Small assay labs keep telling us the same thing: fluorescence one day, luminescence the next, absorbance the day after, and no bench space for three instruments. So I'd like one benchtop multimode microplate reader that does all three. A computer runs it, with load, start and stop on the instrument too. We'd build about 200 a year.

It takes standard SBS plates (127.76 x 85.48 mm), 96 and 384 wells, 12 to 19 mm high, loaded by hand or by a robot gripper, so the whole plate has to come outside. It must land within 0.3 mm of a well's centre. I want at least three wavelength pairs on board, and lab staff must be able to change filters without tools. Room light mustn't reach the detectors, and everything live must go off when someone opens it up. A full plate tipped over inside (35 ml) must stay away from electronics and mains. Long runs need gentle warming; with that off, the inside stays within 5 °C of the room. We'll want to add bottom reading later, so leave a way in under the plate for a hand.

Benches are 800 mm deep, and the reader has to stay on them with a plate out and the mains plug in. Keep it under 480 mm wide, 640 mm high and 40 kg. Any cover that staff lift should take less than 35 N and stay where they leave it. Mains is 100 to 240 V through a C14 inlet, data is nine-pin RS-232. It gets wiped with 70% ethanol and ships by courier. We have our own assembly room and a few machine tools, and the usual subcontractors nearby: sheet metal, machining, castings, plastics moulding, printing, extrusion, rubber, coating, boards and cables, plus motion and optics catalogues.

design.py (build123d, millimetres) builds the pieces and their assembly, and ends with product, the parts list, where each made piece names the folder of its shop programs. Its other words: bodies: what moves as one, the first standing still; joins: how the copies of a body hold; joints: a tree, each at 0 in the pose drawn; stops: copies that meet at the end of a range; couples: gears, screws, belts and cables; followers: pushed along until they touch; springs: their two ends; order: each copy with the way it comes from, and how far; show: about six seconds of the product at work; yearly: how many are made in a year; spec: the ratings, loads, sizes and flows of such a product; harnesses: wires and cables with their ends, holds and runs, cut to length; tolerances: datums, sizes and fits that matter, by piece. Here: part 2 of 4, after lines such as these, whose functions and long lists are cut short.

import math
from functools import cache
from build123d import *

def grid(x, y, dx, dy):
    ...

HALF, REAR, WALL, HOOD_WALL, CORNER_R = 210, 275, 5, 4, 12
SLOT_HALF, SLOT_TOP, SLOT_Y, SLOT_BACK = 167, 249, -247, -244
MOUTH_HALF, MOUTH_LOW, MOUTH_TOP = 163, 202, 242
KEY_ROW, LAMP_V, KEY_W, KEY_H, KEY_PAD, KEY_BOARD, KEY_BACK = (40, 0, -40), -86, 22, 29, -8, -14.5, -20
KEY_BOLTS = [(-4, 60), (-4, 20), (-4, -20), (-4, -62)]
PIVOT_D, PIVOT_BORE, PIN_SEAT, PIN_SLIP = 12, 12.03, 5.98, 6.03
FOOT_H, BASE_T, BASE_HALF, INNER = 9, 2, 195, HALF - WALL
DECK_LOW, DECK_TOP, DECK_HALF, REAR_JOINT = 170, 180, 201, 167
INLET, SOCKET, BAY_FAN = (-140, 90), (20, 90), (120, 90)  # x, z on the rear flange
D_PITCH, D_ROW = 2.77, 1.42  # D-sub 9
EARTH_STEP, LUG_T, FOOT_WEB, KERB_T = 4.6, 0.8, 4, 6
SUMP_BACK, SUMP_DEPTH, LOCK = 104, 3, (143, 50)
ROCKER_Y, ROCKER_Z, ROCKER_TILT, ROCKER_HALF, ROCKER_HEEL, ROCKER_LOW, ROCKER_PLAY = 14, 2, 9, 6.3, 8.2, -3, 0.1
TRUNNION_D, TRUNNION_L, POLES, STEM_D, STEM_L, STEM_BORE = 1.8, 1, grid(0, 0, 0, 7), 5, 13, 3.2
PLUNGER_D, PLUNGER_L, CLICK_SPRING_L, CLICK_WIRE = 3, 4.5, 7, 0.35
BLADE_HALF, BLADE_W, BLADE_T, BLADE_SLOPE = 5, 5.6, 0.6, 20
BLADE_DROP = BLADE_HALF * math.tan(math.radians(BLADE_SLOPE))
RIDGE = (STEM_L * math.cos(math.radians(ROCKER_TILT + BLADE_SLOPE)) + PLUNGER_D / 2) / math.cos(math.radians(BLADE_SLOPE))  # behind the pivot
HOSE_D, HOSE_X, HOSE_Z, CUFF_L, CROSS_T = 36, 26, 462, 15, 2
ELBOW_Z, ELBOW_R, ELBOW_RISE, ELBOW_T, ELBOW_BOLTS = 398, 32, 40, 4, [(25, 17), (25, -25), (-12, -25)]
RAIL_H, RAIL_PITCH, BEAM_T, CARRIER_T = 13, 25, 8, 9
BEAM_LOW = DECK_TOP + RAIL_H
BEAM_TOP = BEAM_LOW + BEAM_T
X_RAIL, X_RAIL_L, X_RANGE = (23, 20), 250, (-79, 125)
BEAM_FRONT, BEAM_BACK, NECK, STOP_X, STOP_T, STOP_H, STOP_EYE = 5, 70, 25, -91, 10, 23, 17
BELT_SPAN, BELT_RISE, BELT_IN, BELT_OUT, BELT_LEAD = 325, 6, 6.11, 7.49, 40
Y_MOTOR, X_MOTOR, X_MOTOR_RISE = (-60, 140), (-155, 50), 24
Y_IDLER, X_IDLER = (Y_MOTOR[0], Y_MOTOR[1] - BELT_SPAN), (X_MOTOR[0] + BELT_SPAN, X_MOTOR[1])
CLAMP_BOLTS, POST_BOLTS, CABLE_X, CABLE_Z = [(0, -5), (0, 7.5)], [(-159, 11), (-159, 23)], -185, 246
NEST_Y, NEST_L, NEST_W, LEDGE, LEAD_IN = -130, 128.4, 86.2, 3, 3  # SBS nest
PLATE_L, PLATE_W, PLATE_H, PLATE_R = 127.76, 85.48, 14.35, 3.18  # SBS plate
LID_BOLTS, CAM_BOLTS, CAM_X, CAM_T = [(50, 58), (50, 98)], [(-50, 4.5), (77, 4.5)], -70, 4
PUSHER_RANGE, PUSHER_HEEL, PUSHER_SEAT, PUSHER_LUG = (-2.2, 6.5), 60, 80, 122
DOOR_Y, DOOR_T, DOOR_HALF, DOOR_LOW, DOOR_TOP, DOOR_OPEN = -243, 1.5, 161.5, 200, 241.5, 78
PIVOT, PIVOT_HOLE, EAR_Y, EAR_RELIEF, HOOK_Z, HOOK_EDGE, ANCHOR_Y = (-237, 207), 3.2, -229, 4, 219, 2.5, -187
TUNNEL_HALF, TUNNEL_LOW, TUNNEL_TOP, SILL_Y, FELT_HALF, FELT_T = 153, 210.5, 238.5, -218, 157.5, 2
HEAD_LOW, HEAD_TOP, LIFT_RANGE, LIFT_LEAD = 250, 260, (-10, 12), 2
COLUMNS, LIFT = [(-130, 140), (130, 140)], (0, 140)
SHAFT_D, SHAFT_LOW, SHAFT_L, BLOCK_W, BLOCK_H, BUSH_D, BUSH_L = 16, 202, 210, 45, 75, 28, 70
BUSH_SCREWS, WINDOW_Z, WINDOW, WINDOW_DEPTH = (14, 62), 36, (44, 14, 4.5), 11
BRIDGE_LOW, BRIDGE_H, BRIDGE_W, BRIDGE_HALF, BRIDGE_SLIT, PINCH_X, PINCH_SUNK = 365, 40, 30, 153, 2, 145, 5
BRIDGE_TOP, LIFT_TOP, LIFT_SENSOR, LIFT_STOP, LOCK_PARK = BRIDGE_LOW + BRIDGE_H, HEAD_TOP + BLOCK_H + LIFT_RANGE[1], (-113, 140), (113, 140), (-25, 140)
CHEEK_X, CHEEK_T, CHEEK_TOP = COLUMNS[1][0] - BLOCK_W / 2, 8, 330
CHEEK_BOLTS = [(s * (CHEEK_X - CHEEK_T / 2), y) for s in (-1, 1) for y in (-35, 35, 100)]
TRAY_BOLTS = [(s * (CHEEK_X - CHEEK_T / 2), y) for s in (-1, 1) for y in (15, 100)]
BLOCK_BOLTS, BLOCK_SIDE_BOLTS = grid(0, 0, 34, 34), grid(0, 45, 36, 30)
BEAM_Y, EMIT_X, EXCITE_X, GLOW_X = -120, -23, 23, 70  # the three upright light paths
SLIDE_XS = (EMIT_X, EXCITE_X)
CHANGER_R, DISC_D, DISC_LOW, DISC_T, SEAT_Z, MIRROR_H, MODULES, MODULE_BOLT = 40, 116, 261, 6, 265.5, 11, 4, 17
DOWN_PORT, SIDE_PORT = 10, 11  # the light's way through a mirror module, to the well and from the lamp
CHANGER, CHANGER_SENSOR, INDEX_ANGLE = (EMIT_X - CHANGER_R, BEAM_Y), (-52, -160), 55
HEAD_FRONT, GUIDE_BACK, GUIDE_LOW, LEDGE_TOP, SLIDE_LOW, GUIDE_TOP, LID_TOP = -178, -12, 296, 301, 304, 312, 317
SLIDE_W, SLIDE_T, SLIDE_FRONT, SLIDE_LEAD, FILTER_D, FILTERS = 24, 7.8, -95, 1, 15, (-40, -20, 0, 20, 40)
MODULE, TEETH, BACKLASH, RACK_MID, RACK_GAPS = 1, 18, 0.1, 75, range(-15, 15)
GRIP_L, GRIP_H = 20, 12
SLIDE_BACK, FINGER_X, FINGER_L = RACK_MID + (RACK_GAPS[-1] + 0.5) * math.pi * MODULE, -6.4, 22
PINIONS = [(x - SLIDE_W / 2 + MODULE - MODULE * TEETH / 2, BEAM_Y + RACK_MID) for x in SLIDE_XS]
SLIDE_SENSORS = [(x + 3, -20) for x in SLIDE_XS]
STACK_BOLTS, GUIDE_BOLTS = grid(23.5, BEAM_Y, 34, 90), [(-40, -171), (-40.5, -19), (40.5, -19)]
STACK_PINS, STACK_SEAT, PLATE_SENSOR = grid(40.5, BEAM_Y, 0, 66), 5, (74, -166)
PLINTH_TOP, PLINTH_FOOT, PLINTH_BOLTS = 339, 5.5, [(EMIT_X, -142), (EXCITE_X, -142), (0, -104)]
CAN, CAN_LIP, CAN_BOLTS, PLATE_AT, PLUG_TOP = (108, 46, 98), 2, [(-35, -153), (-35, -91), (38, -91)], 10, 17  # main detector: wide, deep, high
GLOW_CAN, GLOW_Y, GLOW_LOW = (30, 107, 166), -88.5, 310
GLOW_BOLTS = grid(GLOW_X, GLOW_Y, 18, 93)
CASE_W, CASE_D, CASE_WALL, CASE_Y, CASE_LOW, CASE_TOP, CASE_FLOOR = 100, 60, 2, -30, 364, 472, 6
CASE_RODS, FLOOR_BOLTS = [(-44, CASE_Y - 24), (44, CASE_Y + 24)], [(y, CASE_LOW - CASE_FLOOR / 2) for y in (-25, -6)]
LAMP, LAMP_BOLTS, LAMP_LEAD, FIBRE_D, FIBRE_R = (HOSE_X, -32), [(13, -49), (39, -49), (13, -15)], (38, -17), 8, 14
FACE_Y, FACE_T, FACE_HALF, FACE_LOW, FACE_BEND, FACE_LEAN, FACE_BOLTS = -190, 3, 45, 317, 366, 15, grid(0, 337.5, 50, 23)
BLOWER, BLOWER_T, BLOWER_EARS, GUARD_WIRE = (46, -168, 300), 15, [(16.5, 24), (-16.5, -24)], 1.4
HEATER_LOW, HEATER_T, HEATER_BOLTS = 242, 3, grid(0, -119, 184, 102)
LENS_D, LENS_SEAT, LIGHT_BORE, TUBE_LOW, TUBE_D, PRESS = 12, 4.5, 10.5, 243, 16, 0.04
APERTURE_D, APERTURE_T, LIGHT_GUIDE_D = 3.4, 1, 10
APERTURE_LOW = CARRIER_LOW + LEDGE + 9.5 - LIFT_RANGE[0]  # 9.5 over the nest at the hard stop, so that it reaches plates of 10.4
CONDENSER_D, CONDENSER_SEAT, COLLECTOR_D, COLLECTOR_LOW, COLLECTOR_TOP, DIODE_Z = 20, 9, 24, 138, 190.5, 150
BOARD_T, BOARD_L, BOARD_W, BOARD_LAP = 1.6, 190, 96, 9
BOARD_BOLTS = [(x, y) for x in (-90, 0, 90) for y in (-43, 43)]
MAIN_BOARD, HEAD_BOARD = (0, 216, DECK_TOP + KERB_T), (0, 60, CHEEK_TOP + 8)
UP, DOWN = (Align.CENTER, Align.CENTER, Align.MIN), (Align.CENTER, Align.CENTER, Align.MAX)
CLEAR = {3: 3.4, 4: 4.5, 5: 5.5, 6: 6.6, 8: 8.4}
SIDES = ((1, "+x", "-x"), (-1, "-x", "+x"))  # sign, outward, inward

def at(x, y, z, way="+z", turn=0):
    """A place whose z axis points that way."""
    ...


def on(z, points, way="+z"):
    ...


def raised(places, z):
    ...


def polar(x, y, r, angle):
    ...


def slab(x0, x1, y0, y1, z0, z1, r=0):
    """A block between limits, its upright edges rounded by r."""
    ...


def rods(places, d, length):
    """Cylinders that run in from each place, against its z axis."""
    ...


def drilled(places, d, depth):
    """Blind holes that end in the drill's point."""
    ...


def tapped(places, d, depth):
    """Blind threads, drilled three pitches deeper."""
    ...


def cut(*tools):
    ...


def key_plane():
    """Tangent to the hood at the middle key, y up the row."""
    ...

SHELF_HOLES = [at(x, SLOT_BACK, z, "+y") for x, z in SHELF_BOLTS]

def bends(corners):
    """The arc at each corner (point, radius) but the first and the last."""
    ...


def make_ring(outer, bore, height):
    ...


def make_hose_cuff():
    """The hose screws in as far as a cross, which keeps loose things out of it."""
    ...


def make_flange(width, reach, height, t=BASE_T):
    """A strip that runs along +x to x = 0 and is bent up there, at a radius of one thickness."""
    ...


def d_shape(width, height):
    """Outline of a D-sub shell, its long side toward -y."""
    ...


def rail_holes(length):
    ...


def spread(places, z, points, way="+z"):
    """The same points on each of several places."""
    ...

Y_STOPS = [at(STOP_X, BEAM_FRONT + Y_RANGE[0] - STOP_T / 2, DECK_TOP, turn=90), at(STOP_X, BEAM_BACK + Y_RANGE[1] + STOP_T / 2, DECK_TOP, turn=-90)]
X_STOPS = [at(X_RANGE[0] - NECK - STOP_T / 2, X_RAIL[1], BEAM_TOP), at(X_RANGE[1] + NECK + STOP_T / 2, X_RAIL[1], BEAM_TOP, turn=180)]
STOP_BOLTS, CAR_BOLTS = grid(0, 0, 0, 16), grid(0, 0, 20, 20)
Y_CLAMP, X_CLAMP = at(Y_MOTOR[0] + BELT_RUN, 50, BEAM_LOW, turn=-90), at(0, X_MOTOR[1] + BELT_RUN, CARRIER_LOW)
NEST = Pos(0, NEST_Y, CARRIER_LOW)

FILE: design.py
def make_carrier():
    tail = X_RAIL[1] - NEST_Y
    with BuildPart() as carrier:
        with BuildSketch() as plan:
            Polygon((CAM_X, -55), (74, -55), (74, tail - 14), (NECK, tail - 14), (NECK, tail + 49), (-NECK, tail + 49), (-NECK, tail - 40), (CAM_X, tail - 60), align=None)
            fillet(plan.vertices(), 4)
            RectangleRounded(119, 78, 4, mode=Mode.SUBTRACT)
            with Locations((66.5, PUSHER_LUG + sum(PUSHER_RANGE) / 2)):  # the pusher's lug hangs through here; the ends stop it
                SlotOverall(8 + PUSHER_RANGE[1] - PUSHER_RANGE[0], 7, rotation=90, mode=Mode.SUBTRACT)
        extrude(amount=CARRIER_T)
        with BuildSketch(Plane.XY.offset(LEDGE)):
            Rectangle(NEST_L, NEST_W)
            with GridLocations(NEST_L, NEST_W, 2, 2):
                Circle(4.3)
            RectangleRounded(56, 126, 4)  # room for fingers or a gripper
            with Locations((62.5, PUSHER_SEAT)):
                RectangleRounded(15, 47.5, 2, align=(Align.CENTER, Align.MAX))
            with Locations((66.5, PUSHER_LUG + PUSHER_RANGE[1] - 26)):
                SlotOverall(60, 7, rotation=90)
        extrude(amount=CARRIER_T, mode=Mode.SUBTRACT)
        with BuildSketch(Plane.XY.offset(CARRIER_T - LEAD_IN)):
            Rectangle(NEST_L, NEST_W)
        extrude(amount=LEAD_IN, taper=-45, mode=Mode.SUBTRACT)
        cut(rods(on(CARRIER_T, grid(0, tail, 20, 20)), CLEAR[3], CARRIER_T), drilled([at(-56, 52, CARRIER_T)], 3.4, 0.5))  # the dot marks well A1
        sunk = spread([NEST.inverse() * X_CLAMP], CARRIER_T, CLAMP_BOLTS)
        cut(rods(on(CARRIER_T, LID_BOLTS), 3, CARRIER_T), rods(sunk, 6.5, CARRIER_T - 3), rods(sunk, CLEAR[3], CARRIER_T))
        cut(rods([at(LOCK[0] - X_RANGE[1], LOCK[1] - NEST_Y, CARRIER_T)], CLEAR[4], CARRIER_T))  # for transport the shipping screw goes through here and the beam into the deck
        cut(tapped([at(CAM_X, y, z, "-x") for y, z in CAM_BOLTS], 3, 7.5))
    return carrier.part


PLATE_SHIFT = ((PLATE_L - NEST_L) / 2, (PLATE_W - NEST_W) / 2)  # against the left and front datum walls


def make_pusher():
    """Its 45 degree nose presses the plate's corner toward both datum walls."""
    nose = sum(PLATE_SHIFT) + (PLATE_L + PLATE_W) / 2 - PLATE_R * (2 - math.sqrt(2))
    with BuildPart() as pusher:
        with BuildSketch(Plane.XY.offset(LEDGE)):
            Polygon((55.2, nose - 55.2), (66, nose - 66), (69.8, nose - 66), (69.8, PUSHER_LUG), (63.2, PUSHER_LUG), (63.2, PUSHER_HEEL), (55.2, PUSHER_HEEL), align=None)
            with Locations((63.2, PUSHER_HEEL + 2)):
                Circle(3, mode=Mode.SUBTRACT)
        extrude(amount=CARRIER_T - LEDGE - 0.2)
        with BuildSketch(Plane.XY.offset(-10)), Locations((66.5, PUSHER_LUG)):  # meets the door frame's sill 4 before the carrier is out
            SlotOverall(8, 6.6, rotation=90)
        extrude(amount=CARRIER_T + 9.8)
    return pusher.part


def make_pusher_lid():
    with BuildPart() as lid:
        add(slab(45, 73, 52, 104, 0, 1, 3))
        cut(rods(on(1, LID_BOLTS), CLEAR[3], 1))
    return lid.part


def make_door_cam():
    """A ski that tips the door open and holds it down."""
    with BuildPart() as cam:
        with BuildSketch() as side:
            Polygon((-77, 16), (-77, 11), (-54, -1), (89, -1), (89, 9.5), (-55, 9.5), (-68, 16), align=None)
            fillet(side.vertices(), 2)
        extrude(amount=CAM_T)
        cut(rods(on(CAM_T, CAM_BOLTS), CLEAR[3], CAM_T))
    return cam.part


def make_door():
    height = DOOR_TOP - DOOR_LOW
    with BuildPart() as door:
        add([at(s * DOOR_HALF, DOOR_Y, DOOR_LOW + height / 2, "+y", 90 - 90 * s) * make_flange(height, DOOR_HALF, EAR_Y - DOOR_Y, DOOR_T) for s in (-1, 1)])
        chamfer(door.edges().filter_by(Axis.X).group_by(Axis.Y)[-1], 5)
        cut(rods([at(HALF, *PIVOT, "+x")], PIVOT_HOLE, 2 * HALF), rods([at(HALF, EAR_Y - HOOK_EDGE, HOOK_Z, "+x")], 2, 2 * HALF))
        cut(slab(-HALF, HALF, EAR_Y - EAR_RELIEF, EAR_Y, DOOR_LOW, HOOK_Z - HOOK_EDGE))  # the spring lies here when the door is open
    return door.part


SPRING_X, FRAME_HALF = DOOR_T / 2 - DOOR_HALF, MOUTH_HALF + 7
DOOR_PINS = [at(s * FELT_HALF, *PIVOT, inward) for s, _, inward in SIDES] + [at(-FELT_HALF, ANCHOR_Y + 1.5, HOOK_Z, "+x")]  # two pivots, the spring's anchor


def make_door_frame():
    """A tunnel on whose felt the door shuts; the door's ears and spring lie in blind pockets outside it."""
    room, back = FRAME_HALF - WALL, EAR_Y + 3
    with BuildPart() as frame:
        add([slab(-FRAME_HALF, FRAME_HALF, SLOT_BACK, SILL_Y, 193.5, 246), slab(-FRAME_HALF, FRAME_HALF, SLOT_BACK, SLOT_BACK + 3, DECK_TOP + 1, 196)])
        add(slab(-FRAME_HALF, SPRING_X + 5, SILL_Y, ANCHOR_Y + 6.5, HOOK_Z - 7.5, HOOK_Z + 6))
        cut(slab(-room, room, SLOT_BACK, DOOR_Y + DOOR_T + FELT_T, 196, 243), slab(-room, room, SLOT_BACK, back, 196, PIVOT[1]))
        cut([slab(s * FELT_HALF, s * room, SLOT_BACK, back, 196, 243) for s in (-1, 1)], slab(1 - room, -FELT_HALF, PIVOT[0], ANCHOR_Y + 4.5, HOOK_Z - 5.5, HOOK_Z + 4))
        cut(slab(-TUNNEL_HALF, TUNNEL_HALF, SLOT_BACK, SILL_Y, TUNNEL_LOW, TUNNEL_TOP))
        add(rods(DOOR_PINS[1:2], 6, room - FELT_HALF))  # a fork locates the left ear; the right one floats on its pin
        cut(rods([at(SPRING_X + 1.2, *PIVOT, "+x")], 7, 2.4), rods(DOOR_PINS, 3.1, FRAME_HALF - FELT_HALF), rods([p * Pos(0, 0, 3) for p in SHELF_HOLES[:5]], CLEAR[4], 3))
    return frame.part


def make_door_seal():
    with BuildPart() as seal:
        add(slab(-FELT_HALF, FELT_HALF, PIVOT[1], DOOR_TOP, 0, FELT_T))
        cut(slab(-TUNNEL_HALF, TUNNEL_HALF, TUNNEL_LOW, TUNNEL_TOP, 0, FELT_T))
    return seal.part


# ---- Head lift

def make_shaft_foot():
    height = HEAD_LOW + LIFT_RANGE[0] - DECK_TOP
    with BuildPart() as foot:
        Cylinder(19, height, align=UP)
        chamfer(foot.edges().filter_by(GeomType.CIRCLE), 0.5)
        cut(rods([at(0, 0, height)], SHAFT_D + 0.02, DECK_TOP + height - SHAFT_LOW), rods([at(0, 0, height)], CLEAR[6], height))
    return foot.part


def make_block_blank():
    with BuildPart() as block:
        add(slab(-BLOCK_W / 2, BLOCK_W / 2, -BLOCK_W / 2, BLOCK_W / 2, 0, BLOCK_H, 1))
        cut(rods([at(0, 0, 0, "-z")], BUSH_D, BUSH_L), rods([at(0, 0, 0, "-z")], 21, BLOCK_H))
        cut(tapped(on(0, BLOCK_BOLTS, "-z"), 4, 12), tapped([at(-BLOCK_W / 2, y, z, "-x") for y, z in BLOCK_SIDE_BOLTS], 4, 10))
        cut(rods([at(0, -BLOCK_W / 2, z, "-y") for z in BUSH_SCREWS], 3, BLOCK_W / 2))
    return block.part


def make_bearing_block():
    with BuildPart() as block:
        add(make_block_blank())
        with BuildSketch(Plane.YZ.offset(BLOCK_W / 2)), Locations((0, WINDOW_Z)):
            RectangleRounded(*WINDOW, rotation=90)
        extrude(amount=-WINDOW_DEPTH, mode=Mode.SUBTRACT)
    return block.part


PINCH_SEATS = [at(x, LIFT[1] - BRIDGE_W / 2 + PINCH_SUNK, BRIDGE_H / 2, "-y") for x in (-PINCH_X, PINCH_X)]


def make_bridge_blank():
    with BuildPart() as bridge:
        add(slab(-BRIDGE_HALF, BRIDGE_HALF, LIFT[1] - BRIDGE_W / 2, LIFT[1] + BRIDGE_W / 2, 0, BRIDGE_H))
        cut(rods(on(BRIDGE_H, COLUMNS), SHAFT_D + 0.03, BRIDGE_H), drilled(on(BRIDGE_H, [LIFT_SENSOR, LIFT_STOP]), 9, BRIDGE_H - 15))
        cut(rods(on(BRIDGE_H, [LIFT_SENSOR]), 6, BRIDGE_H), rods(on(BRIDGE_H, [LIFT_STOP]), PIN_SEAT, BRIDGE_H))
        cut(rods(on(BRIDGE_H, [LOCK_PARK]), 4, BRIDGE_H), drilled(on(0, [LOCK_PARK], "-z"), 9, BRIDGE_H - 12))
    return bridge.part


def make_bridge():
    """A deep bar whose slit ends are drawn shut on the guide shafts."""
    with BuildPart() as bridge:
        add(make_bridge_blank())
        cut([slab(s * COLUMNS[1][0], s * BRIDGE_HALF, LIFT[1] - BRIDGE_SLIT / 2, LIFT[1] + BRIDGE_SLIT / 2, 0, BRIDGE_H) for s in (-1, 1)])
        cut(rods(raised(PINCH_SEATS, PINCH_SUNK), 10, PINCH_SUNK), rods(PINCH_SEATS, CLEAR[5], BRIDGE_W / 2 - PINCH_SUNK), rods(PINCH_SEATS, 5, BRIDGE_W))
    return bridge.part


NUT_BOLTS = [polar(0, 0, 8, a) for a in range(0, 360, 90)]


def make_head_base():
    t, wing = HEAD_TOP - HEAD_LOW, COLUMNS[1][0] + BLOCK_W / 2
    side = [(CHEEK_X, HEAD_FRONT), (CHEEK_X, LIFT[1] - 23), (wing, LIFT[1] - 23), (wing, LIFT[1] + 23)]
    with BuildPart() as base:
        with BuildSketch() as plan:
            Polygon(*side, *[(-x, y) for x, y in side[::-1]], align=None)
            fillet(plan.vertices(), 3)
            with Locations((0, 35)):
                RectangleRounded(150, 120, 15, mode=Mode.SUBTRACT)
        extrude(amount=t)
        cut(rods(on(t, COLUMNS), 20, t), rods(on(t, [LIFT]), 10.5, t), rods(on(t, [(EMIT_X, BEAM_Y), (GLOW_X, BEAM_Y)]), TUBE_D, t))
        cut(rods(on(t, STACK_PINS), PIN_SEAT, t), rods(on(t, [PLATE_SENSOR]), 6, t))
        cut(rods(on(t, CHEEK_BOLTS + GLOW_BOLTS) + spread(on(t, COLUMNS), 0, BLOCK_BOLTS), CLEAR[4], t), rods(on(t, STACK_BOLTS), 4, t))
        cut(rods(on(t, HEATER_BOLTS) + spread(on(t, [LIFT]), 0, NUT_BOLTS), 3, t))
    return base.part


def make_cheek():
    with BuildPart() as cheek:
        with BuildSketch() as side:
            Polygon((-55, HEAD_TOP), (163, HEAD_TOP), (163, CHEEK_TOP), (2, CHEEK_TOP), (2, 380), (-20, 402), (-55, 402), align=None)
            fillet(side.vertices(), 2)
        extrude(amount=CHEEK_T)
        cut(rods(on(CHEEK_T, [(LIFT[1] + y, HEAD_TOP + z) for y, z in BLOCK_SIDE_BOLTS]), CLEAR[4], CHEEK_T), rods(on(CHEEK_T, FLOOR_BOLTS), CLEAR[3], CHEEK_T))
        cut(tapped([at(y, HEAD_TOP, CHEEK_T / 2, "-y") for x, y in CHEEK_BOLTS if x > 0], 4, 12), tapped([at(y, CHEEK_TOP, CHEEK_T / 2, "+y") for x, y in TRAY_BOLTS if x > 0], 3, 8))
    return cheek.part


def make_board_tray():
    with BuildPart() as tray:
        add(slab(-CHEEK_X, CHEEK_X, 5, 112, 0, 2, 4))
        cut(rods(on(2, TRAY_BOLTS) + spread([Pos(*HEAD_BOARD[:2])], 2, BOARD_BOLTS), CLEAR[3], 2))
    return tray.part


def make_lamp_floor():
    """Spans the cheeks; the air that cools the lamp rises through its window from the slide motors."""
    side = [(CHEEK_X - CHEEK_T, 2), (CHEEK_X - CHEEK_T, -32), (CASE_W / 2 + 2, -32), (CASE_W / 2 + 2, CASE_Y - CASE_D / 2 - 2)]
    with BuildPart() as floor:
        with BuildSketch(Plane.XY.offset(CASE_LOW - CASE_FLOOR)) as plan:
            Polygon(*side[::-1], *[(-x, y) for x, y in side], align=None)
            fillet(plan.vertices(), 2)
            with Locations((-18, CASE_Y)):
                RectangleRounded(38, 36, 6, mode=Mode.SUBTRACT)
        extrude(amount=CASE_FLOOR)
        cut(*[rods(on(CASE_LOW, points), d, CASE_FLOOR) for points, d in (([LAMP], FIBRE_D + 1), ([LAMP_LEAD], 11), (LAMP_BOLTS, CLEAR[3]), (CASE_RODS, 4))])
        cut(tapped([at(s * side[0][0], y, z, outward) for s, outward, _ in SIDES for y, z in FLOOR_BOLTS], 3, 9))
    return floor.part


ELBOW = at(HOSE_X, CASE_Y + CASE_D / 2, ELBOW_Z, "+y", 180)
ELBOW_END = Pos(0, ELBOW_R, ELBOW_T) * Rot(-ELBOW_RISE, 0, 0) * Pos(0, -ELBOW_R)


def make_lamp_case():
    """A length of box tube round the flash lamp."""
    with BuildPart() as case:
        with BuildSketch(Plane.XY.offset(CASE_LOW)), Locations((0, CASE_Y)):
            Rectangle(CASE_W, CASE_D)
            Rectangle(CASE_W - 2 * CASE_WALL, CASE_D - 2 * CASE_WALL, mode=Mode.SUBTRACT)
        extrude(amount=CASE_TOP - CASE_LOW)
        cut(rods([ELBOW], HOSE_D - 4, CASE_WALL), rods(spread([ELBOW], 0, ELBOW_BOLTS), 2.3, CASE_WALL))
    return case.part


def make_lamp_lid():
    with BuildPart() as lid:
        with Locations((0, CASE_Y)):
            Box(CASE_W, CASE_D, CASE_WALL, align=UP)
        fillet(lid.edges().filter_by(Axis.Z), 1)
        cut(rods(on(CASE_WALL, CASE_RODS), CLEAR[4], CASE_WALL))
    return lid.part


def make_hose_elbow():
    """Takes the air from right behind the lamp into the hose"""
    with BuildPart() as elbow:
        add(slab(-23, 30, -30, 23, 0, ELBOW_T, 4))
        cut(rods([at(0, 0, ELBOW_T)], HOSE_D - 4, ELBOW_T), rods(on(ELBOW_T, ELBOW_BOLTS), CLEAR[3], ELBOW_T))
        with BuildSketch(Plane.XY.offset(ELBOW_T)):
            Circle(HOSE_D / 2 + 2.5)
            Circle(HOSE_D / 2 - 2, mode=Mode.SUBTRACT)
        revolve(axis=Axis((0, ELBOW_R, ELBOW_T), (-1, 0, 0)), revolution_arc=ELBOW_RISE)
        add(ELBOW_END * make_hose_cuff())
    return elbow.part


def countersunk(places, depth):
    """Holes for ISO 10642 M3."""
    return rods(places, CLEAR[3], depth) + [place * Solid.make_cone(1.7, 3.36, 1.66, Plane.XY.offset(-1.66)) for place in places]


def make_heater_plate():
    with BuildPart() as plate:
        add(slab(-100, 100, HEAD_FRONT, -60, 0, HEATER_T, 5))
        cut(countersunk(on(0, HEATER_BOLTS, "-z"), HEATER_T), rods(on(HEATER_T, [(EMIT_X, BEAM_Y), (GLOW_X, BEAM_Y)]), TUBE_D + 2, HEATER_T), rods(on(HEATER_T, [PLATE_SENSOR]), CLEAR[8], HEATER_T))
    return plate.part


# ---- Optics

def make_lens_tube():
    height = HEAD_TOP - TUBE_LOW
    with BuildPart() as tube:
        Cylinder((TUBE_D + PRESS) / 2, height, align=UP)  # pressed into the head base
        chamfer(tube.edges().filter_by(GeomType.CIRCLE), 0.5)
        cut(rods([at(0, 0, height)], LENS_D + 0.1, height - 1.5), rods([at(0, 0, height)], LIGHT_BORE, height))
    return tube.part


def make_aperture():
    """Comes down on one well and hides its neighbours from the luminescence detector's light guide."""
    height = HEAD_TOP - APERTURE_LOW
    with BuildPart() as cup:
        Cylinder((TUBE_D + PRESS) / 2, height, align=UP)  # pressed into the head base
        chamfer(cup.edges().filter_by(GeomType.CIRCLE), 0.5)
        cut(rods([at(0, 0, height)], LIGHT_BORE, height - APERTURE_T), rods([at(0, 0, height)], APERTURE_D, height))
    return cup.part


def make_collector():
    height = COLLECTOR_TOP - COLLECTOR_LOW
    top = [at(0, 0, height)]
    with BuildPart() as tube:
        Cylinder((COLLECTOR_D + PRESS) / 2, height, align=UP)  # pressed into the deck
        chamfer(tube.edges().filter_by(GeomType.CIRCLE), 0.5)
        cut(rods(top, CONDENSER_D + 0.1, CONDENSER_SEAT), rods(top, CONDENSER_D - 2, COLLECTOR_TOP - DIODE_Z), rods(top, 12, height))
    return tube.part


MODULE_SEATS = [Rot(0, 0, 360 / MODULES * k) * Pos(CHANGER_R, 0, SEAT_Z - DISC_LOW) for k in range(MODULES)]
INDEX_PIN = polar(0, 0, math.dist(CHANGER, CHANGER_SENSOR), INDEX_ANGLE)  # passes under the sensor once a turn


def make_changer_disc():
    with BuildPart() as disc:
        add(make_ring(DISC_D, 12, DISC_T))
        cut([seat * slab(-10.1, 30, -10.1, 23.1, 0, DISC_T) for seat in MODULE_SEATS], rods(spread(MODULE_SEATS, 2, [(-7.2, -7.2), (-7.2, 20.2)]), 9, 2))
        cut(rods(MODULE_SEATS, DOWN_PORT, DISC_T), rods(spread(MODULE_SEATS, 0, [(0, MODULE_BOLT)]), 3, DISC_T), rods(on(DISC_T, [INDEX_PIN]), PIN_SEAT, DISC_T))
    return disc.part


def make_changer_hub():
    with BuildPart() as hub:
        Cylinder(12.04 / 2, DISC_T, align=UP)  # pressed into the disc
        add(rods([at(0, 0, 31)], 18, 31 - DISC_T))
        ends = hub.edges().filter_by(GeomType.CIRCLE).sort_by(Axis.Z)
        chamfer([ends[0], ends[-1]], 0.5)
        cut(rods([at(0, 0, 31)], 5.02, 31), rods([at(0, 9, 25, "+y")], 3, 9))
    return hub.part


def make_mirror_body():
    """A wedge for glass at 45 degrees: a fold mirror turns light from above toward -x, a dichroic turns that light downward."""
    with BuildPart() as body:
        with BuildSketch(Plane.XZ.offset(10)):
            Polygon((-10, 0), (12, 0), (12, MIRROR_H + 10), (10, MIRROR_H + 10), (-10, MIRROR_H - 10), align=None)
        extrude(amount=-33)
        cut(slab(-12, 13, 10, 24, 4, 30), rods([at(0, 0, 0, "-z")], DOWN_PORT, 22), rods([at(12, 0, MIRROR_H, "+x")], SIDE_PORT, 22), rods([at(0, MODULE_BOLT, 4)], CLEAR[3], 4))
    return body.part


BLOWER_AT = Pos(BLOWER) * Plane.YZ.location
BLOWER_BOLTS = spread([BLOWER_AT], 0, BLOWER_EARS)

def make_optics_block():
    with BuildPart() as block:
        add(slab(2, 46, FACE_Y, -62, HEAD_TOP, GUIDE_LOW, 1))
        cut(slab(EXCITE_X - 10.1, EXCITE_X + 12.1, BEAM_Y - 18, BEAM_Y + 31, SEAT_Z, GUIDE_LOW, 7))
        cut(rods([at(2, BEAM_Y, SEAT_Z + MIRROR_H, "-x")], SIDE_PORT, 12), rods(on(GUIDE_LOW, STACK_BOLTS), CLEAR[4], 40), rods([at(EXCITE_X, BEAM_Y + MODULE_BOLT, SEAT_Z)], 3, 8))
        cut(tapped(BLOWER_BOLTS[1:], 3, 10), rods(on(GUIDE_LOW, STACK_PINS), PIN_SLIP, 40))
    return block.part


def make_slide_guide():
    t = GUIDE_TOP - GUIDE_LOW
    with BuildPart() as guide:
        with BuildSketch(Plane.XY.offset(GUIDE_LOW)) as plan:
            Polygon((46, HEAD_FRONT), (46, GUIDE_BACK), (-59, GUIDE_BACK), (-59, BEAM_Y + 19), (-82, BEAM_Y + 19), (-82, BEAM_Y - 19), (-59, BEAM_Y - 19), (-59, HEAD_FRONT), align=None)
            fillet(plan.vertices(), 5.5)
        extrude(amount=t)
        cut([slab(x - SLIDE_W / 2 - 0.1, x + SLIDE_W / 2 + 0.1, -190, 0, SLIDE_LOW, GUIDE_TOP) for x in SLIDE_XS], slab(-100, -45, BEAM_Y - 26, BEAM_Y + 26, LEDGE_TOP, GUIDE_TOP, 5.5))
        with BuildSketch(Plane.XY.offset(SLIDE_LOW)), Locations([(x, HEAD_FRONT) for x in SLIDE_XS]):  # lead-ins
            RegularPolygon(SLIDE_W / 2 + 1.5, 4)
        extrude(amount=t, mode=Mode.SUBTRACT)
        beams = on(SLIDE_LOW, [(x, BEAM_Y) for x in SLIDE_XS])
        cut(rods(beams, LENS_D + 0.1, LENS_SEAT), rods(beams, LIGHT_BORE, t), rods(on(GUIDE_TOP, PINIONS + [CHANGER]), 22.2, t), rods(on(GUIDE_TOP, STACK_PINS), PIN_SLIP, t))
        cut(rods(on(GUIDE_TOP, STACK_BOLTS), CLEAR[4], t), rods(on(GUIDE_TOP, GUIDE_BOLTS), 4, t), rods(on(GUIDE_TOP, grid(*CHANGER, 26, 26)), CLEAR[3], t), rods(on(GUIDE_TOP, [CHANGER_SENSOR]), 6, t))
    return guide.part


def make_guide_lid():
    t = LID_TOP - GUIDE_TOP
    with BuildPart() as lid:
        with BuildSketch() as plan:
            Polygon((46, HEAD_FRONT), (46, GUIDE_BACK), (-63, GUIDE_BACK), (-63, -66), (-45, -66), (-45, HEAD_FRONT), align=None)
            fillet(plan.vertices(), 5.5)
            with Locations([(x, BEAM_Y + SLIDE_FRONT + GRIP_L + FILTERS[-1] + 3) for x in SLIDE_XS]):  # room for the grips
                RectangleRounded(SLIDE_W + 0.8, 40, 2, align=(Align.CENTER, Align.MAX), mode=Mode.SUBTRACT)
        extrude(amount=t)
        cut(rods([at(EMIT_X, BEAM_Y, t)], 13, t), rods([at(EXCITE_X, BEAM_Y, t)], FIBRE_D + 0.2, t))
        cut(rods(on(t, PINIONS), 22.2, t), countersunk(spread(on(0, PINIONS), 0, grid(0, 0, 26, 26), "-z"), t))
        cut(rods(on(t, STACK_BOLTS + GUIDE_BOLTS), CLEAR[4], t), rods(on(t, PLINTH_BOLTS), 3, t), rods(on(t, SLIDE_SENSORS), 6, t), rods(on(t, STACK_PINS), PIN_SLIP, t))
    return lid.part


def make_detector_plinth():
    """Carries the main detector over the excitation light guide, and the front plate."""
    t = PLINTH_TOP - LID_TOP
    with BuildPart() as plinth:
        add([slab(-45, 46, FACE_Y, -84, LID_TOP, PLINTH_TOP, 1), slab(-45, 46, FACE_Y, FACE_Y + 18, PLINTH_TOP, 356, 1)])
        cut(slab(EXCITE_X - 7, EXCITE_X + 7, BEAM_Y - 7, -70, LID_TOP, PLINTH_TOP, 6.5), rods([at(EMIT_X, BEAM_Y, PLINTH_TOP)], 13, t))
        cut(rods(on(PLINTH_TOP, PLINTH_BOLTS), 6.5, t - PLINTH_FOOT), rods(on(PLINTH_TOP, PLINTH_BOLTS), CLEAR[3], t))
        cut(drilled(on(LID_TOP, STACK_BOLTS[::2] + GUIDE_BOLTS[:1], "-z"), 7.8, 4.5))  # over the heads of the lid's screws
        cut(tapped(on(PLINTH_TOP, CAN_BOLTS), 3, 7), tapped(BLOWER_BOLTS[:1], 3, 10), tapped([at(x, FACE_Y, z, "-y") for x, z in FACE_BOLTS], 4, 9))
    return plinth.part


def make_slide_blank():
    seats = on(SLIDE_T, [(0, y) for y in FILTERS])
    with BuildPart() as slide:
        add(slab(-SLIDE_W / 2, SLIDE_W / 2, SLIDE_FRONT, SLIDE_BACK, 0, SLIDE_T))
        chamfer(slide.edges().filter_by(Axis.X).group_by(Axis.Y)[-1], SLIDE_LEAD)
        add(slab(-SLIDE_W / 2, SLIDE_W / 2, SLIDE_FRONT, SLIDE_FRONT + GRIP_L, 0, GRIP_H))  # the grip: two raised cheeks and a low lip
        cut(slab(-9.5, 9.5, SLIDE_FRONT, SLIDE_FRONT + 24, 5, GRIP_H, 3.5), slab(-9.5, 9.5, SLIDE_FRONT, SLIDE_FRONT + GRIP_L, 5, GRIP_H))
        with BuildSketch(), Locations((FINGER_X, SLIDE_BACK)):  # the first teeth stand on a finger, which gives way if they meet a tip of the pinion
            SlotOverall(2 * FINGER_L, 3.6, rotation=90)
        extrude(amount=SLIDE_T, mode=Mode.SUBTRACT)
        cut(rods(seats, FILTER_D + 0.1, SLIDE_T - 3), rods(seats, 13, SLIDE_T), slab(-9.5, 9.5, SLIDE_FRONT + 2.5, SLIDE_FRONT + 24, 3, SLIDE_T, 3.5))
    return slide.part


def make_filter_slide():
    lean, half = math.tan(math.radians(20)), math.pi * MODULE / 4 + BACKLASH / 2
    gap = [(depth, side * (half - depth * lean)) for depth, side in ((-1.2 * MODULE, -1), (1.25 * MODULE, -1), (1.25 * MODULE, 1), (-1.2 * MODULE, 1))]
    with BuildPart() as slide:
        add(make_slide_blank())
        with BuildSketch(), Locations([(MODULE - SLIDE_W / 2, RACK_MID + k * math.pi * MODULE) for k in RACK_GAPS]):
            Polygon(*gap, align=None)
        extrude(amount=SLIDE_T, mode=Mode.SUBTRACT)
    return slide.part


def make_pinion():
    pitch, pressure = MODULE * TEETH / 2, math.radians(20)
    base, root, tip = pitch * math.cos(pressure), pitch - 1.25 * MODULE, pitch + MODULE

    def flank(r, side):
        roll = math.acos(min(base / r, 1))
        return polar(0, 0, r, side * math.degrees((math.pi * MODULE / 2 - BACKLASH) / 2 / pitch + math.tan(pressure) - pressure - math.tan(roll) + roll))

    with BuildSketch() as tooth:
        with BuildLine():
            Polyline(flank(base, -1), flank(root - 1, -1), flank(root - 1, 1), flank(base, 1))
            for side in (-1, 1):
                ThreePointArc(flank(base, side), flank(pitch + 0.1, side), flank(tip, side))
            Line(flank(tip, -1), flank(tip, 1))
        make_face()
    with BuildPart() as pinion:
        Cylinder(7, 8, align=UP)
        with BuildSketch(Plane.XY.offset(8)):
            Circle(root)
            with PolarLocations(0, TEETH):
                add(tooth.sketch)
        extrude(amount=7)
        cut(rods([at(0, 0, 15)], 5.02, 15), rods([at(0, 7, 4, "+y")], 3, 7))
    return pinion.part


FACE_AXIS = Axis((0, 0, 2 * FACE_T), (1, 0, 0))


def make_head_cover():
    """The gabled front plate, whose upper part leans back. Its origin is where the bend begins."""
    with BuildSketch() as gable:
        Polygon((FACE_HALF, 0), (FACE_HALF, 68), (16, 98), (-16, 98), (-FACE_HALF, 68), (-FACE_HALF, 0), align=None)
        fillet(gable.vertices().sort_by(Axis.Y)[2:], 4)
        with Locations((0, 85)):
            Circle(CLEAR[4] / 2, mode=Mode.SUBTRACT)
    with BuildPart() as cover:
        add(slab(-FACE_HALF, FACE_HALF, FACE_LOW - FACE_BEND, 0, 0, FACE_T))
        fillet(cover.edges().filter_by(Axis.Z).group_by(Axis.Y)[0], 2)
        revolve(cover.faces().sort_by(Axis.Y)[-1], FACE_AXIS, FACE_LEAN)
        extrude(gable.sketch.rotate(FACE_AXIS, FACE_LEAN), FACE_T)
        cut(rods(on(FACE_T, [(x, z - FACE_BEND) for x, z in FACE_BOLTS] + [(0, -10)]), CLEAR[4], FACE_T))
    return cover.part


# ---- Boards

def make_control_board():
    with BuildPart() as board:
        add(slab(-BOARD_L / 2, BOARD_L / 2, -BOARD_W / 2, BOARD_W / 2, 0, BOARD_T))
        cut(rods(on(BOARD_T, BOARD_BOLTS), 3.2, BOARD_T))
    return board.part


def make_key_board():
    with BuildPart() as board:
        add(slab(-24, 7, -91, 65, 0, BOARD_T))
        cut(rods(on(BOARD_T, KEY_BOLTS), 3.2, BOARD_T))
    return board.part


# ---- Bought parts

def make_hex(flats, height, bore=0):
    with BuildPart() as nut:
        with BuildSketch():
            RegularPolygon(flats / 2, 6, major_radius=False)
        extrude(amount=height)
        if bore:
            Hole(bore / 2)
    return nut.part


HEADS = {"ISO4762": {3: (5.5, 3, 2.5), 4: (7, 4, 3), 5: (8.5, 5, 4), 6: (10, 6, 5)}, "ISO7380": {3: (5.7, 1.65, 2), 4: (7.6, 2.2, 2.5), 5: (9.5, 2.75, 3), 8: (14, 4.4, 5)},
         "ISO10642": {3: (6.72, 0, 2)}, "TAPPING": {2.9: (5.6, 2.2, 2)}}  # across, high, key


@cache
def make_screw(name):
    kind, size = name.split()
    d, length = map(float, size.lstrip("M").split("x"))
    across, high, key = HEADS[kind][d]
    with BuildPart() as screw:
        if high:
            Cylinder(across / 2, high, align=UP)
            crown = screw.edges().sort_by(Axis.Z)[-1]
            chamfer(crown, 0.1 * high) if kind == "ISO4762" else fillet(crown, 0.8 * high)
        else:
            Cone(d / 2, across / 2, (across - d) / 2, align=DOWN)
        Cylinder(d / 2, length, align=DOWN)
        cut(Pos(0, 0, high - 0.4 * d) * make_hex(key, d))
    return screw.part


def make_stack(*steps, bore=0):
    """A round part from its steps: diameter, from z, to z."""
    with BuildPart() as part:
        for d, low, high in steps:
            add(rods([at(0, 0, high)], d, high - low))
        if bore:
            Hole(bore / 2)
    return part.part


def make_lock_nut(d):
    flats, height, overall = {3: (5.5, 2.4, 4), 4: (7, 3.2, 5), 8: (13, 6.8, 9.2)}[d]
    return make_hex(flats, height, d) + make_stack((0.92 * flats, height, overall), bore=d)


def make_dome_nut():
    with BuildPart() as nut:
        add([make_hex(7, 3.2), make_stack((6.6, 3.2, 8))])
        fillet(nut.edges().sort_by(Axis.Z)[-1], 3.1)
        cut(rods([at(0, 0, 0, "-z")], 4, 4.8))
    return nut.part


def make_diamond_pin():
    """Relieved toward the round pin, so that it only keeps the stack from turning."""
    with BuildPart() as pin:
        Cylinder(3, 60, align=UP)
        cut([Rot(0, 0, turn) * slab(-4, 4, 2, 4, STACK_SEAT + 1, 61) for turn in (30, 150, 210, 330)])
    return pin.part


def make_foot():
    with BuildPart() as foot:
        Cone(12.5, 15, FOOT_H, align=UP)
        cut(rods([at(0, 0, 0, "-z")], 11, FOOT_H - FOOT_WEB), rods([at(0, 0, FOOT_H)], 8, FOOT_H))
    return foot.part


def make_rail(length):
    with BuildPart() as rail:
        Box(length, 12, 8, align=UP)
        cut([slab(-length, length, y - 1, y + 1, 4, 6) for y in (-6, 6)], rods(on(8, rail_holes(length)), 3.5, 8), rods(on(8, rail_holes(length)), 6, 4.5))
    return rail.part


def make_rail_carriage():
    with BuildPart() as car:
        add([slab(-16.2, 16.2, -13.5, 13.5, 3, RAIL_H), slab(-22.7, 22.7, -13, 13, 3, RAIL_H - 0.5)])
        cut(slab(-23, 23, -6.05, 6.05, 0, 8.05), rods(on(RAIL_H, CAR_BOLTS), 3, 3.5))
        add([slab(-22.7, 22.7, y - 0.95, y + 0.95, 4.05, 5.95) for y in (-6, 6)])
    return car.part


def make_motor(side, length, pitch, shaft=5):
    with BuildPart() as motor:
        Box(side, side, length, align=DOWN)
        chamfer(motor.edges().filter_by(Axis.Z), 4)
        Cylinder(11, 2, align=UP)
        cut(rods([at(0, 0, 2)], shaft + 0.1, 22), rods(on(0, grid(0, 0, pitch, pitch)), 3, 4.5))
    return motor.part


def make_motor_shaft(length):
    with BuildPart() as shaft:
        add(make_stack((5, -19.95, length)))
        cut(slab(-3, 3, 2, 3, length - 15, length))
    return shaft.part


def make_guide_shaft():
    with BuildPart() as shaft:
        Cylinder(SHAFT_D / 2, SHAFT_L, align=UP)
        chamfer(shaft.edges().filter_by(GeomType.CIRCLE), 0.8)
        cut(rods([at(0, 0, 0, "-z")], 6, 16))
    return shaft.part


def make_lift_nut():
    with BuildPart() as nut:
        add(make_stack((22, -3.5, 0), (10.2, -5, 10), bore=8))
        cut(rods(on(0, NUT_BOLTS), 3.5, 3.5))
    return nut.part


def make_pulley():
    with BuildPart() as pulley:
        add(make_stack((16, 0, 8), (2 * BELT_IN, 8, 15), (16, 15, 16), bore=5))
        cut(rods(on(15, [polar(0, 0, BELT_IN - 0.15, a) for a in range(0, 360, 18)]), 1.2, 7), rods([at(0, 8, 5, "+y")], 3, 8))
    return pulley.part


def make_belt():
    with BuildPart() as belt:  # its 2 mm teeth are left off
        with BuildSketch(), Locations((BELT_SPAN / 2, 0)):
            SlotCenterToCenter(BELT_SPAN, 2 * BELT_OUT)
            SlotCenterToCenter(BELT_SPAN, 2 * BELT_IN, mode=Mode.SUBTRACT)
        extrude(amount=3, both=True)
    return belt.part


def make_connector_plate():
    """The screwed plate and low metal plug hood on a detector's can."""
    with BuildPart() as plate:
        add([slab(-33, 33, -12, 12, 0, 6, 1), slab(-17, 17, -4.5, 4.5, 6, 8.5, 2), slab(-20, 20, -6, 6, 8.5, PLUG_TOP)])
        fillet(plate.edges().filter_by(Axis.X).group_by(Axis.Z)[-1], 1.5)
        add([place * make_screw("ISO4762 M3x6") for place in on(6, grid(0, 0, 57, 15))])
    return plate.part


def make_can(width, depth, height):
    with BuildPart() as can:
        Box(width, depth, height, align=UP)
        fillet(can.edges().filter_by(Axis.Z) + can.edges().group_by(Axis.Z)[-1], 1.5)
    return can.part


def make_photomultiplier():
    """The wide can that lies across the head, its window over the emission filter."""
    top = Pos(PLATE_AT, BEAM_Y, CAN[2])
    with BuildPart() as unit:
        add([Pos(0, BEAM_Y) * make_can(*CAN), slab(-45, 45, -163, -86, 0, CAN_LIP, 2), top * make_connector_plate()])
        add([place * make_hex(5.5, 9) + place * make_stack((4, 9, 13)) for place in spread([top], 0, [(-39, -12), (-14, 17)])])
        cut(rods(on(CAN_LIP, CAN_BOLTS), CLEAR[3], CAN_LIP), rods([at(EMIT_X, BEAM_Y, 0, "-z")], 13, 2))
    return unit.part


def make_luminescence_detector():
    """The tall can, with a lapped seam in front and a rolled hem; its light guide reaches down into the aperture."""
    width, depth, height = GLOW_CAN
    front = GLOW_Y - depth / 2
    with BuildPart() as unit:
        add([Pos(GLOW_X, GLOW_Y) * make_can(*GLOW_CAN), at(GLOW_X, GLOW_Y, height, turn=90) * make_connector_plate()])
        add(rods([at(GLOW_X, front + 7, height + 12)], 7, 12) + rods([at(GLOW_X + width / 2, front + 4, 5, "-y")], 5, depth - 8))
        add(slab(GLOW_X, GLOW_X + width / 2 - 1.5, front - 0.6, front, 0, height - 1.5))
        add(rods([at(GLOW_X, BEAM_Y, 0)], LIGHT_GUIDE_D, GLOW_LOW - APERTURE_LOW - APERTURE_T - 0.5))
        cut(rods(on(0, GLOW_BOLTS, "-z"), 4, 7))
    return unit.part


def make_flash_lamp():
    with BuildPart() as lamp:
        add(Pos(LAMP) * make_can(35, 44, 98))
        cut(rods([at(*LAMP, 0, "-z")], FIBRE_D + 0.4, 10), rods(on(0, LAMP_BOLTS, "-z"), 3, 8))
    return lamp.part


def make_light_guide():
    """Leads the flash from the lamp's socket to the excitation filter"""
    level = LID_TOP + FIBRE_R
    points = [Vector(EXCITE_X, BEAM_Y, GUIDE_TOP + 0.5), Vector(EXCITE_X, BEAM_Y, level), Vector(*LAMP, level), Vector(*LAMP, CASE_LOW + 9.5)]
    down, up = bends([(point, FIBRE_R) for point in points])
    with BuildPart() as guide:
        with BuildSketch(Plane(points[0])):
            Circle(FIBRE_D / 2)
        sweep(path=Wire([Edge.make_line(points[0], down @ 0), down, Edge.make_line(down @ 1, up @ 0), up, Edge.make_line(up @ 1, points[-1])]))
    return guide.part


def make_blower():
    """Scroll housing; it blows back under the luminescence detector."""
    with BuildSketch() as scroll:
        with BuildLine():
            ThreePointArc((19.5, -7.5), (0, 23), (-25, 0))
            RadiusArc((-25, 0), (0, -27), -26)
            Polyline((0, -27), (26, -27), (26, -7.5), (19.5, -7.5))
        make_face()
    with BuildPart() as blower:
        extrude(scroll.sketch, BLOWER_T, dir=(0, 0, 1))
        with BuildSketch():
            SlotCenterPoint((0, 0), BLOWER_EARS[0], 7)
        extrude(amount=BLOWER_T, dir=(0, 0, 1))
        with BuildSketch(Plane.XY.offset(1.2)):
            add(scroll.sketch)
            offset(amount=-1.2, kind=Kind.INTERSECTION)
        extrude(amount=BLOWER_T - 2.4, dir=(0, 0, 1), mode=Mode.SUBTRACT)
        cut(slab(20, 26, -25.8, -8.7, 1.2, BLOWER_T - 1.2), rods([at(0, 0, BLOWER_T)], 33, 2), rods(on(BLOWER_T, BLOWER_EARS), 4.3, BLOWER_T))
        add(make_stack((10, 1, 2), (3, 2, 11)))
    return blower.part


def make_blower_wheel():
    with BuildPart() as wheel:
        add(make_stack((38, 2.1, 3), (19, 3, BLOWER_T - 1)))
        fillet(wheel.edges().sort_by(Axis.Z)[-1], 1)
        with Locations((0, 0, 3)), PolarLocations(16.5, 24):
            Box(4.5, 0.7, 10, rotation=(0, 0, 25), align=UP)
        cut(rods([at(0, 0, 0, "-z")], 3.1, 11.1))
    return wheel.part


def make_blower_guard():
    """A wire ring over the inlet, on two hairpin legs."""
    reach, lean = math.hypot(*BLOWER_EARS[0]), math.degrees(math.atan2(*BLOWER_EARS[0][::-1]))
    with BuildPart() as guard:  # its round wire is drawn square
        with BuildSketch():
            for grow, mode in ((GUARD_WIRE, Mode.ADD), (0, Mode.SUBTRACT)):
                SlotCenterToCenter(2 * reach, CLEAR[3] + 2 * grow, lean, mode=mode)
            Circle(12.5 + GUARD_WIRE)
            Circle(12.5, mode=Mode.SUBTRACT)
        extrude(amount=GUARD_WIRE)
    return guard.part


def make_lens(d, thickness):
    with BuildPart() as lens:
        with BuildSketch(Plane.XZ):
            with BuildLine():
                Polyline((0, thickness), (0, 0), (d / 2, 0), (d / 2, 1.5))
                TangentArc((0, thickness), (d / 2, 1.5), tangent=(1, 0))
            make_face()
        revolve()
    return lens.part


def make_fan(side, depth, pitch, hole):
    with BuildPart() as fan:
        add(slab(-side / 2, side / 2, -side / 2, side / 2, 0, depth, 4))
        cut(rods([at(0, 0, depth)], side - 3, depth), rods(on(depth, grid(0, 0, pitch, pitch)), hole, depth))
        add([make_stack((side / 2, 0, 2), (3, 2, depth - 2)), slab(1 - side / 2, side / 2 - 1, -1.5, 1.5, 0, 2), slab(-1.5, 1.5, 1 - side / 2, side / 2 - 1, 0, 2)])
    return fan.part


def make_fan_rotor(side, depth):
    with BuildPart() as rotor:
        add(make_stack((side / 2, 2.1, depth - 0.5)))
        with Locations([Rot(0, 0, 360 / 7 * k) * Pos(side * 0.34, 0, depth / 2 + 1) * Rot(35, 0, 0) for k in range(7)]):
            Box(side * 0.21, 0.8, depth * 0.7)
        cut(rods([at(0, 0, 0, "-z")], 3.1, depth - 1.9))
    return rotor.part


TERMINALS = [(-71, 40.75 - 9.5 * k) for k in range(7)]  # L, N, earth, 0 V twice, 24 V twice


def make_supply():
    with BuildPart() as supply:
        add([slab(-62.5, 79.5, -48.5, 48.5, 0, 30), slab(-79.5, 79.5, -48.5, 48.5, 0, 1.5), slab(-77.5, -62.5, -21.75, 46.25, 0, 17)])
        add(rods(on(19.5, TERMINALS), 6.6, 2.5))
        cut(rods(on(0, grid(0, 0, 117, 77), "-z"), 3, 4), [slab(x, x + 4, -38, 38, 29, 30) for x in range(-52, 70, 10)])
    return supply.part


ROCKER_PIVOT = Pos(0, ROCKER_Y, ROCKER_Z)
ROCKER_OFF, BLADE_SEATS = ROCKER_PIVOT * Rot(0, -ROCKER_TILT, 0), spread([ROCKER_PIVOT], -RIDGE, POLES)
TRUNNIONS = [at(0, ROCKER_HALF, 0, "+y"), at(0, -ROCKER_HALF, 0, "-y")]


def make_inlet():
    well, floor = ROCKER_HALF + ROCKER_PLAY, (ROCKER_OFF * Pos(-ROCKER_HEEL, 0, ROCKER_LOW)).position.Z  # the rocker's heels stop on the well's floor
    with BuildPart() as inlet:
        add([slab(-15.5, 15.5, -25.75, 25.75, 0, 3, 2), slab(-25, 25, -6, 6, 0, 3, 5), slab(-13.5, 13.5, -23.5, 23.5, -24, 0, 2.3)])
        with BuildSketch(Plane.XY.offset(3)), Locations((0, -13.5)):
            Polygon((-12.3, -8.3), (12.3, -8.3), (12.3, 3.3), (7.3, 8.3), (-7.3, 8.3), (-12.3, 3.3), align=None)
        extrude(amount=-16.5, mode=Mode.SUBTRACT)
        add([slab(x - 1, x + 1, y - 2, y + 2, -14, 1.5) for x, y in ((-7, -15.5), (7, -15.5), (0, -11.5))])
        cut(slab(-9.6, 9.6, ROCKER_Y - well, ROCKER_Y + well, floor, 3), slab(-12, 12, -3.7, 4.3, 2.5, 3), rods(on(3, grid(0, 0, 40, 0)), CLEAR[3], 3))
        cut([seat * slab(-BLADE_HALF, BLADE_HALF, -BLADE_W / 2, BLADE_W / 2, -BLADE_DROP - BLADE_T, RIDGE) for seat in BLADE_SEATS])  # a chamber for each pole
        add(rods([ROCKER_PIVOT * p for p in raised(TRUNNIONS, ROCKER_PLAY)], TRUNNION_D, TRUNNION_L))
    return inlet.part


def make_rocker():
    with BuildPart() as rocker:
        with BuildSketch(Plane.XZ):
            Polygon((-ROCKER_HEEL, ROCKER_LOW), (ROCKER_HEEL, ROCKER_LOW), (8.8, 3.2), (0, 1.8), (-8.8, 3.2), align=None)
        extrude(amount=ROCKER_HALF, both=True)
        add(rods(on(0, POLES), STEM_D, STEM_L))  # each stem holds a spring and its plunger
        cut(rods(on(-STEM_L, POLES, "-z"), STEM_BORE, PLUNGER_L + CLICK_SPRING_L), rods(TRUNNIONS, TRUNNION_D + ROCKER_PLAY, TRUNNION_L))
    return rocker.part


def make_rocker_plunger():
    with BuildPart() as plunger:
        with Locations((0, 0, PLUNGER_L)):
            Cylinder(PLUNGER_D / 2, PLUNGER_L + PLUNGER_D / 2, align=DOWN)
        fillet(plunger.edges().sort_by(Axis.Z)[0], PLUNGER_D / 2)
    return plunger.part


def make_contact_blade():
    """The plunger snaps over its middle. Its two tipped positions are drawn as one fixed ridge, without the contacts"""
    top = [(-BLADE_HALF, -BLADE_DROP), (0, 0), (BLADE_HALF, -BLADE_DROP)]
    with BuildPart() as blade:
        with BuildSketch(Plane.XZ):
            Polygon(*[(x, z - BLADE_T) for x, z in top], *top[::-1], align=None)
        extrude(amount=BLADE_W / 2, both=True)
    return blade.part


def make_data_socket():
    with BuildPart() as socket:  # IEC 60807-3 shell E, with pins
        add(slab(-15.4, 15.4, -6.25, 6.25, 0, 1, 1))
        extrude(d_shape(19.3, 10.7), 7, dir=(0, 0, -1))
        extrude(d_shape(17.8, 9.2) - d_shape(16.9, 8.3), 7, dir=(0, 0, 1))
        cut(rods(on(1, grid(0, 0, 25, 0)), 3.2, 1))
        add(rods(on(6.5, [(D_PITCH / 2 * k, -D_ROW * (-1) ** k) for k in range(-4, 5)]), 1, 6))
    return socket.part


def make_jack_post():
    return make_hex(4.75, 6, 2.85) + make_stack((3, -8, 0.5))


def make_key_switch():
    with BuildPart() as switch:
        Box(6, 6, 3.5, align=UP)
        cut(rods([at(0, 0, 3.5)], 3.6, 2))
    return switch.part


def make_tie_mount():
    with BuildPart() as mount:
        add([slab(-6.5, 6.5, -6.5, 6.5, 0, 1, 1), slab(-3.5, 3.5, -2, 2, 0, 3.5)])
        cut(slab(-1.8, 1.8, -3, 3, 1, 2.5))
    return mount.part


def make_microplate():
    with BuildPart() as plate:
        add([slab(-PLATE_L / 2, PLATE_L / 2, -PLATE_W / 2, PLATE_W / 2, 0, 2.41, PLATE_R), slab(-62, 62, -41, 41, 0, PLATE_H, 2)])
        cut(slab(-60.5, 60.5, -39.5, 39.5, 0, 2, 1), rods(on(PLATE_H, [(9 * i - 49.5, 9 * j - 31.5) for i in range(12) for j in range(8)]), 6.6, 11))
    return plate.part


# ---- Places

def upright(x, t):
    """Places for a plate drawn in y and z, on the right and on the left."""
    return [Plane.YZ.offset(x).location, Plane.YZ.offset(-x - t).location]


def mirrored(x, points, inward=True):
    return [at(s * x, y, z, way if inward else out) for s, out, way in SIDES for y, z in points]


KEYS = key_plane()
KEY_SWITCHES = [KEYS * Pos(0, v, KEY_BOARD) for v in KEY_ROW]
SMALL_MOTORS = [at(*X_MOTOR, BEAM_TOP + X_MOTOR_RISE, "-z"), at(*CHANGER, LEDGE_TOP, "-z", 180)] + [at(*p, LID_TOP, "-z", 180) for p in PINIONS]
CLAMPS, BELT_BACK = [Y_CLAMP, X_CLAMP], (BELT_OUT - BELT_IN) / 2
PULLEYS = [at(*Y_MOTOR, DECK_TOP + BELT_RISE + 11.5, "-z", 180), at(*X_MOTOR, BEAM_TOP + BELT_RISE + 11.5, "-z")]
IDLERS, IDLERS_UNDER = [at(*Y_IDLER, DECK_TOP), at(*X_IDLER, BEAM_TOP)], [at(*Y_IDLER, DECK_LOW, "-z"), at(*X_IDLER, BEAM_LOW, "-z")]
DISC, PINIONS_AT, SLIDES = at(*CHANGER, DISC_LOW), on(GUIDE_LOW + 0.5, PINIONS), on(SLIDE_LOW, [(x, BEAM_Y) for x in SLIDE_XS])
MIRRORS = [DISC * seat for seat in MODULE_SEATS] + [at(EXCITE_X, BEAM_Y, SEAT_Z)]
GLASS = Pos(0, 0, MIRROR_H) * Rot(0, -45, 0)
INLET_AT, BAY_FAN_AT = at(INLET[0], REAR, INLET[1], "+y", 180), at(BAY_FAN[0], REAR - BASE_T, BAY_FAN[1], "-y")
PLUNGERS = spread([INLET_AT * ROCKER_OFF], -STEM_L, POLES)
BLOCKS = [at(*COLUMNS[0], HEAD_TOP, turn=180), at(*COLUMNS[1], HEAD_TOP)]
BOARDS = [Pos(MAIN_BOARD), Pos(HEAD_BOARD)]
SENSOR_L = 25
SENSORS = [stop * at(STOP_T / 2 - 1.5, 0, STOP_EYE, "-x") for stop in (Y_STOPS[1], X_STOPS[0])] + [at(*LIFT_SENSOR, LIFT_TOP + 1.5), at(*CHANGER_SENSOR, 289)] + on(GUIDE_TOP + 1, SLIDE_SENSORS)
SENSORS += [at(*PLATE_SENSOR, TUBE_LOW)]  # finds the top of the plate before the head comes down on it
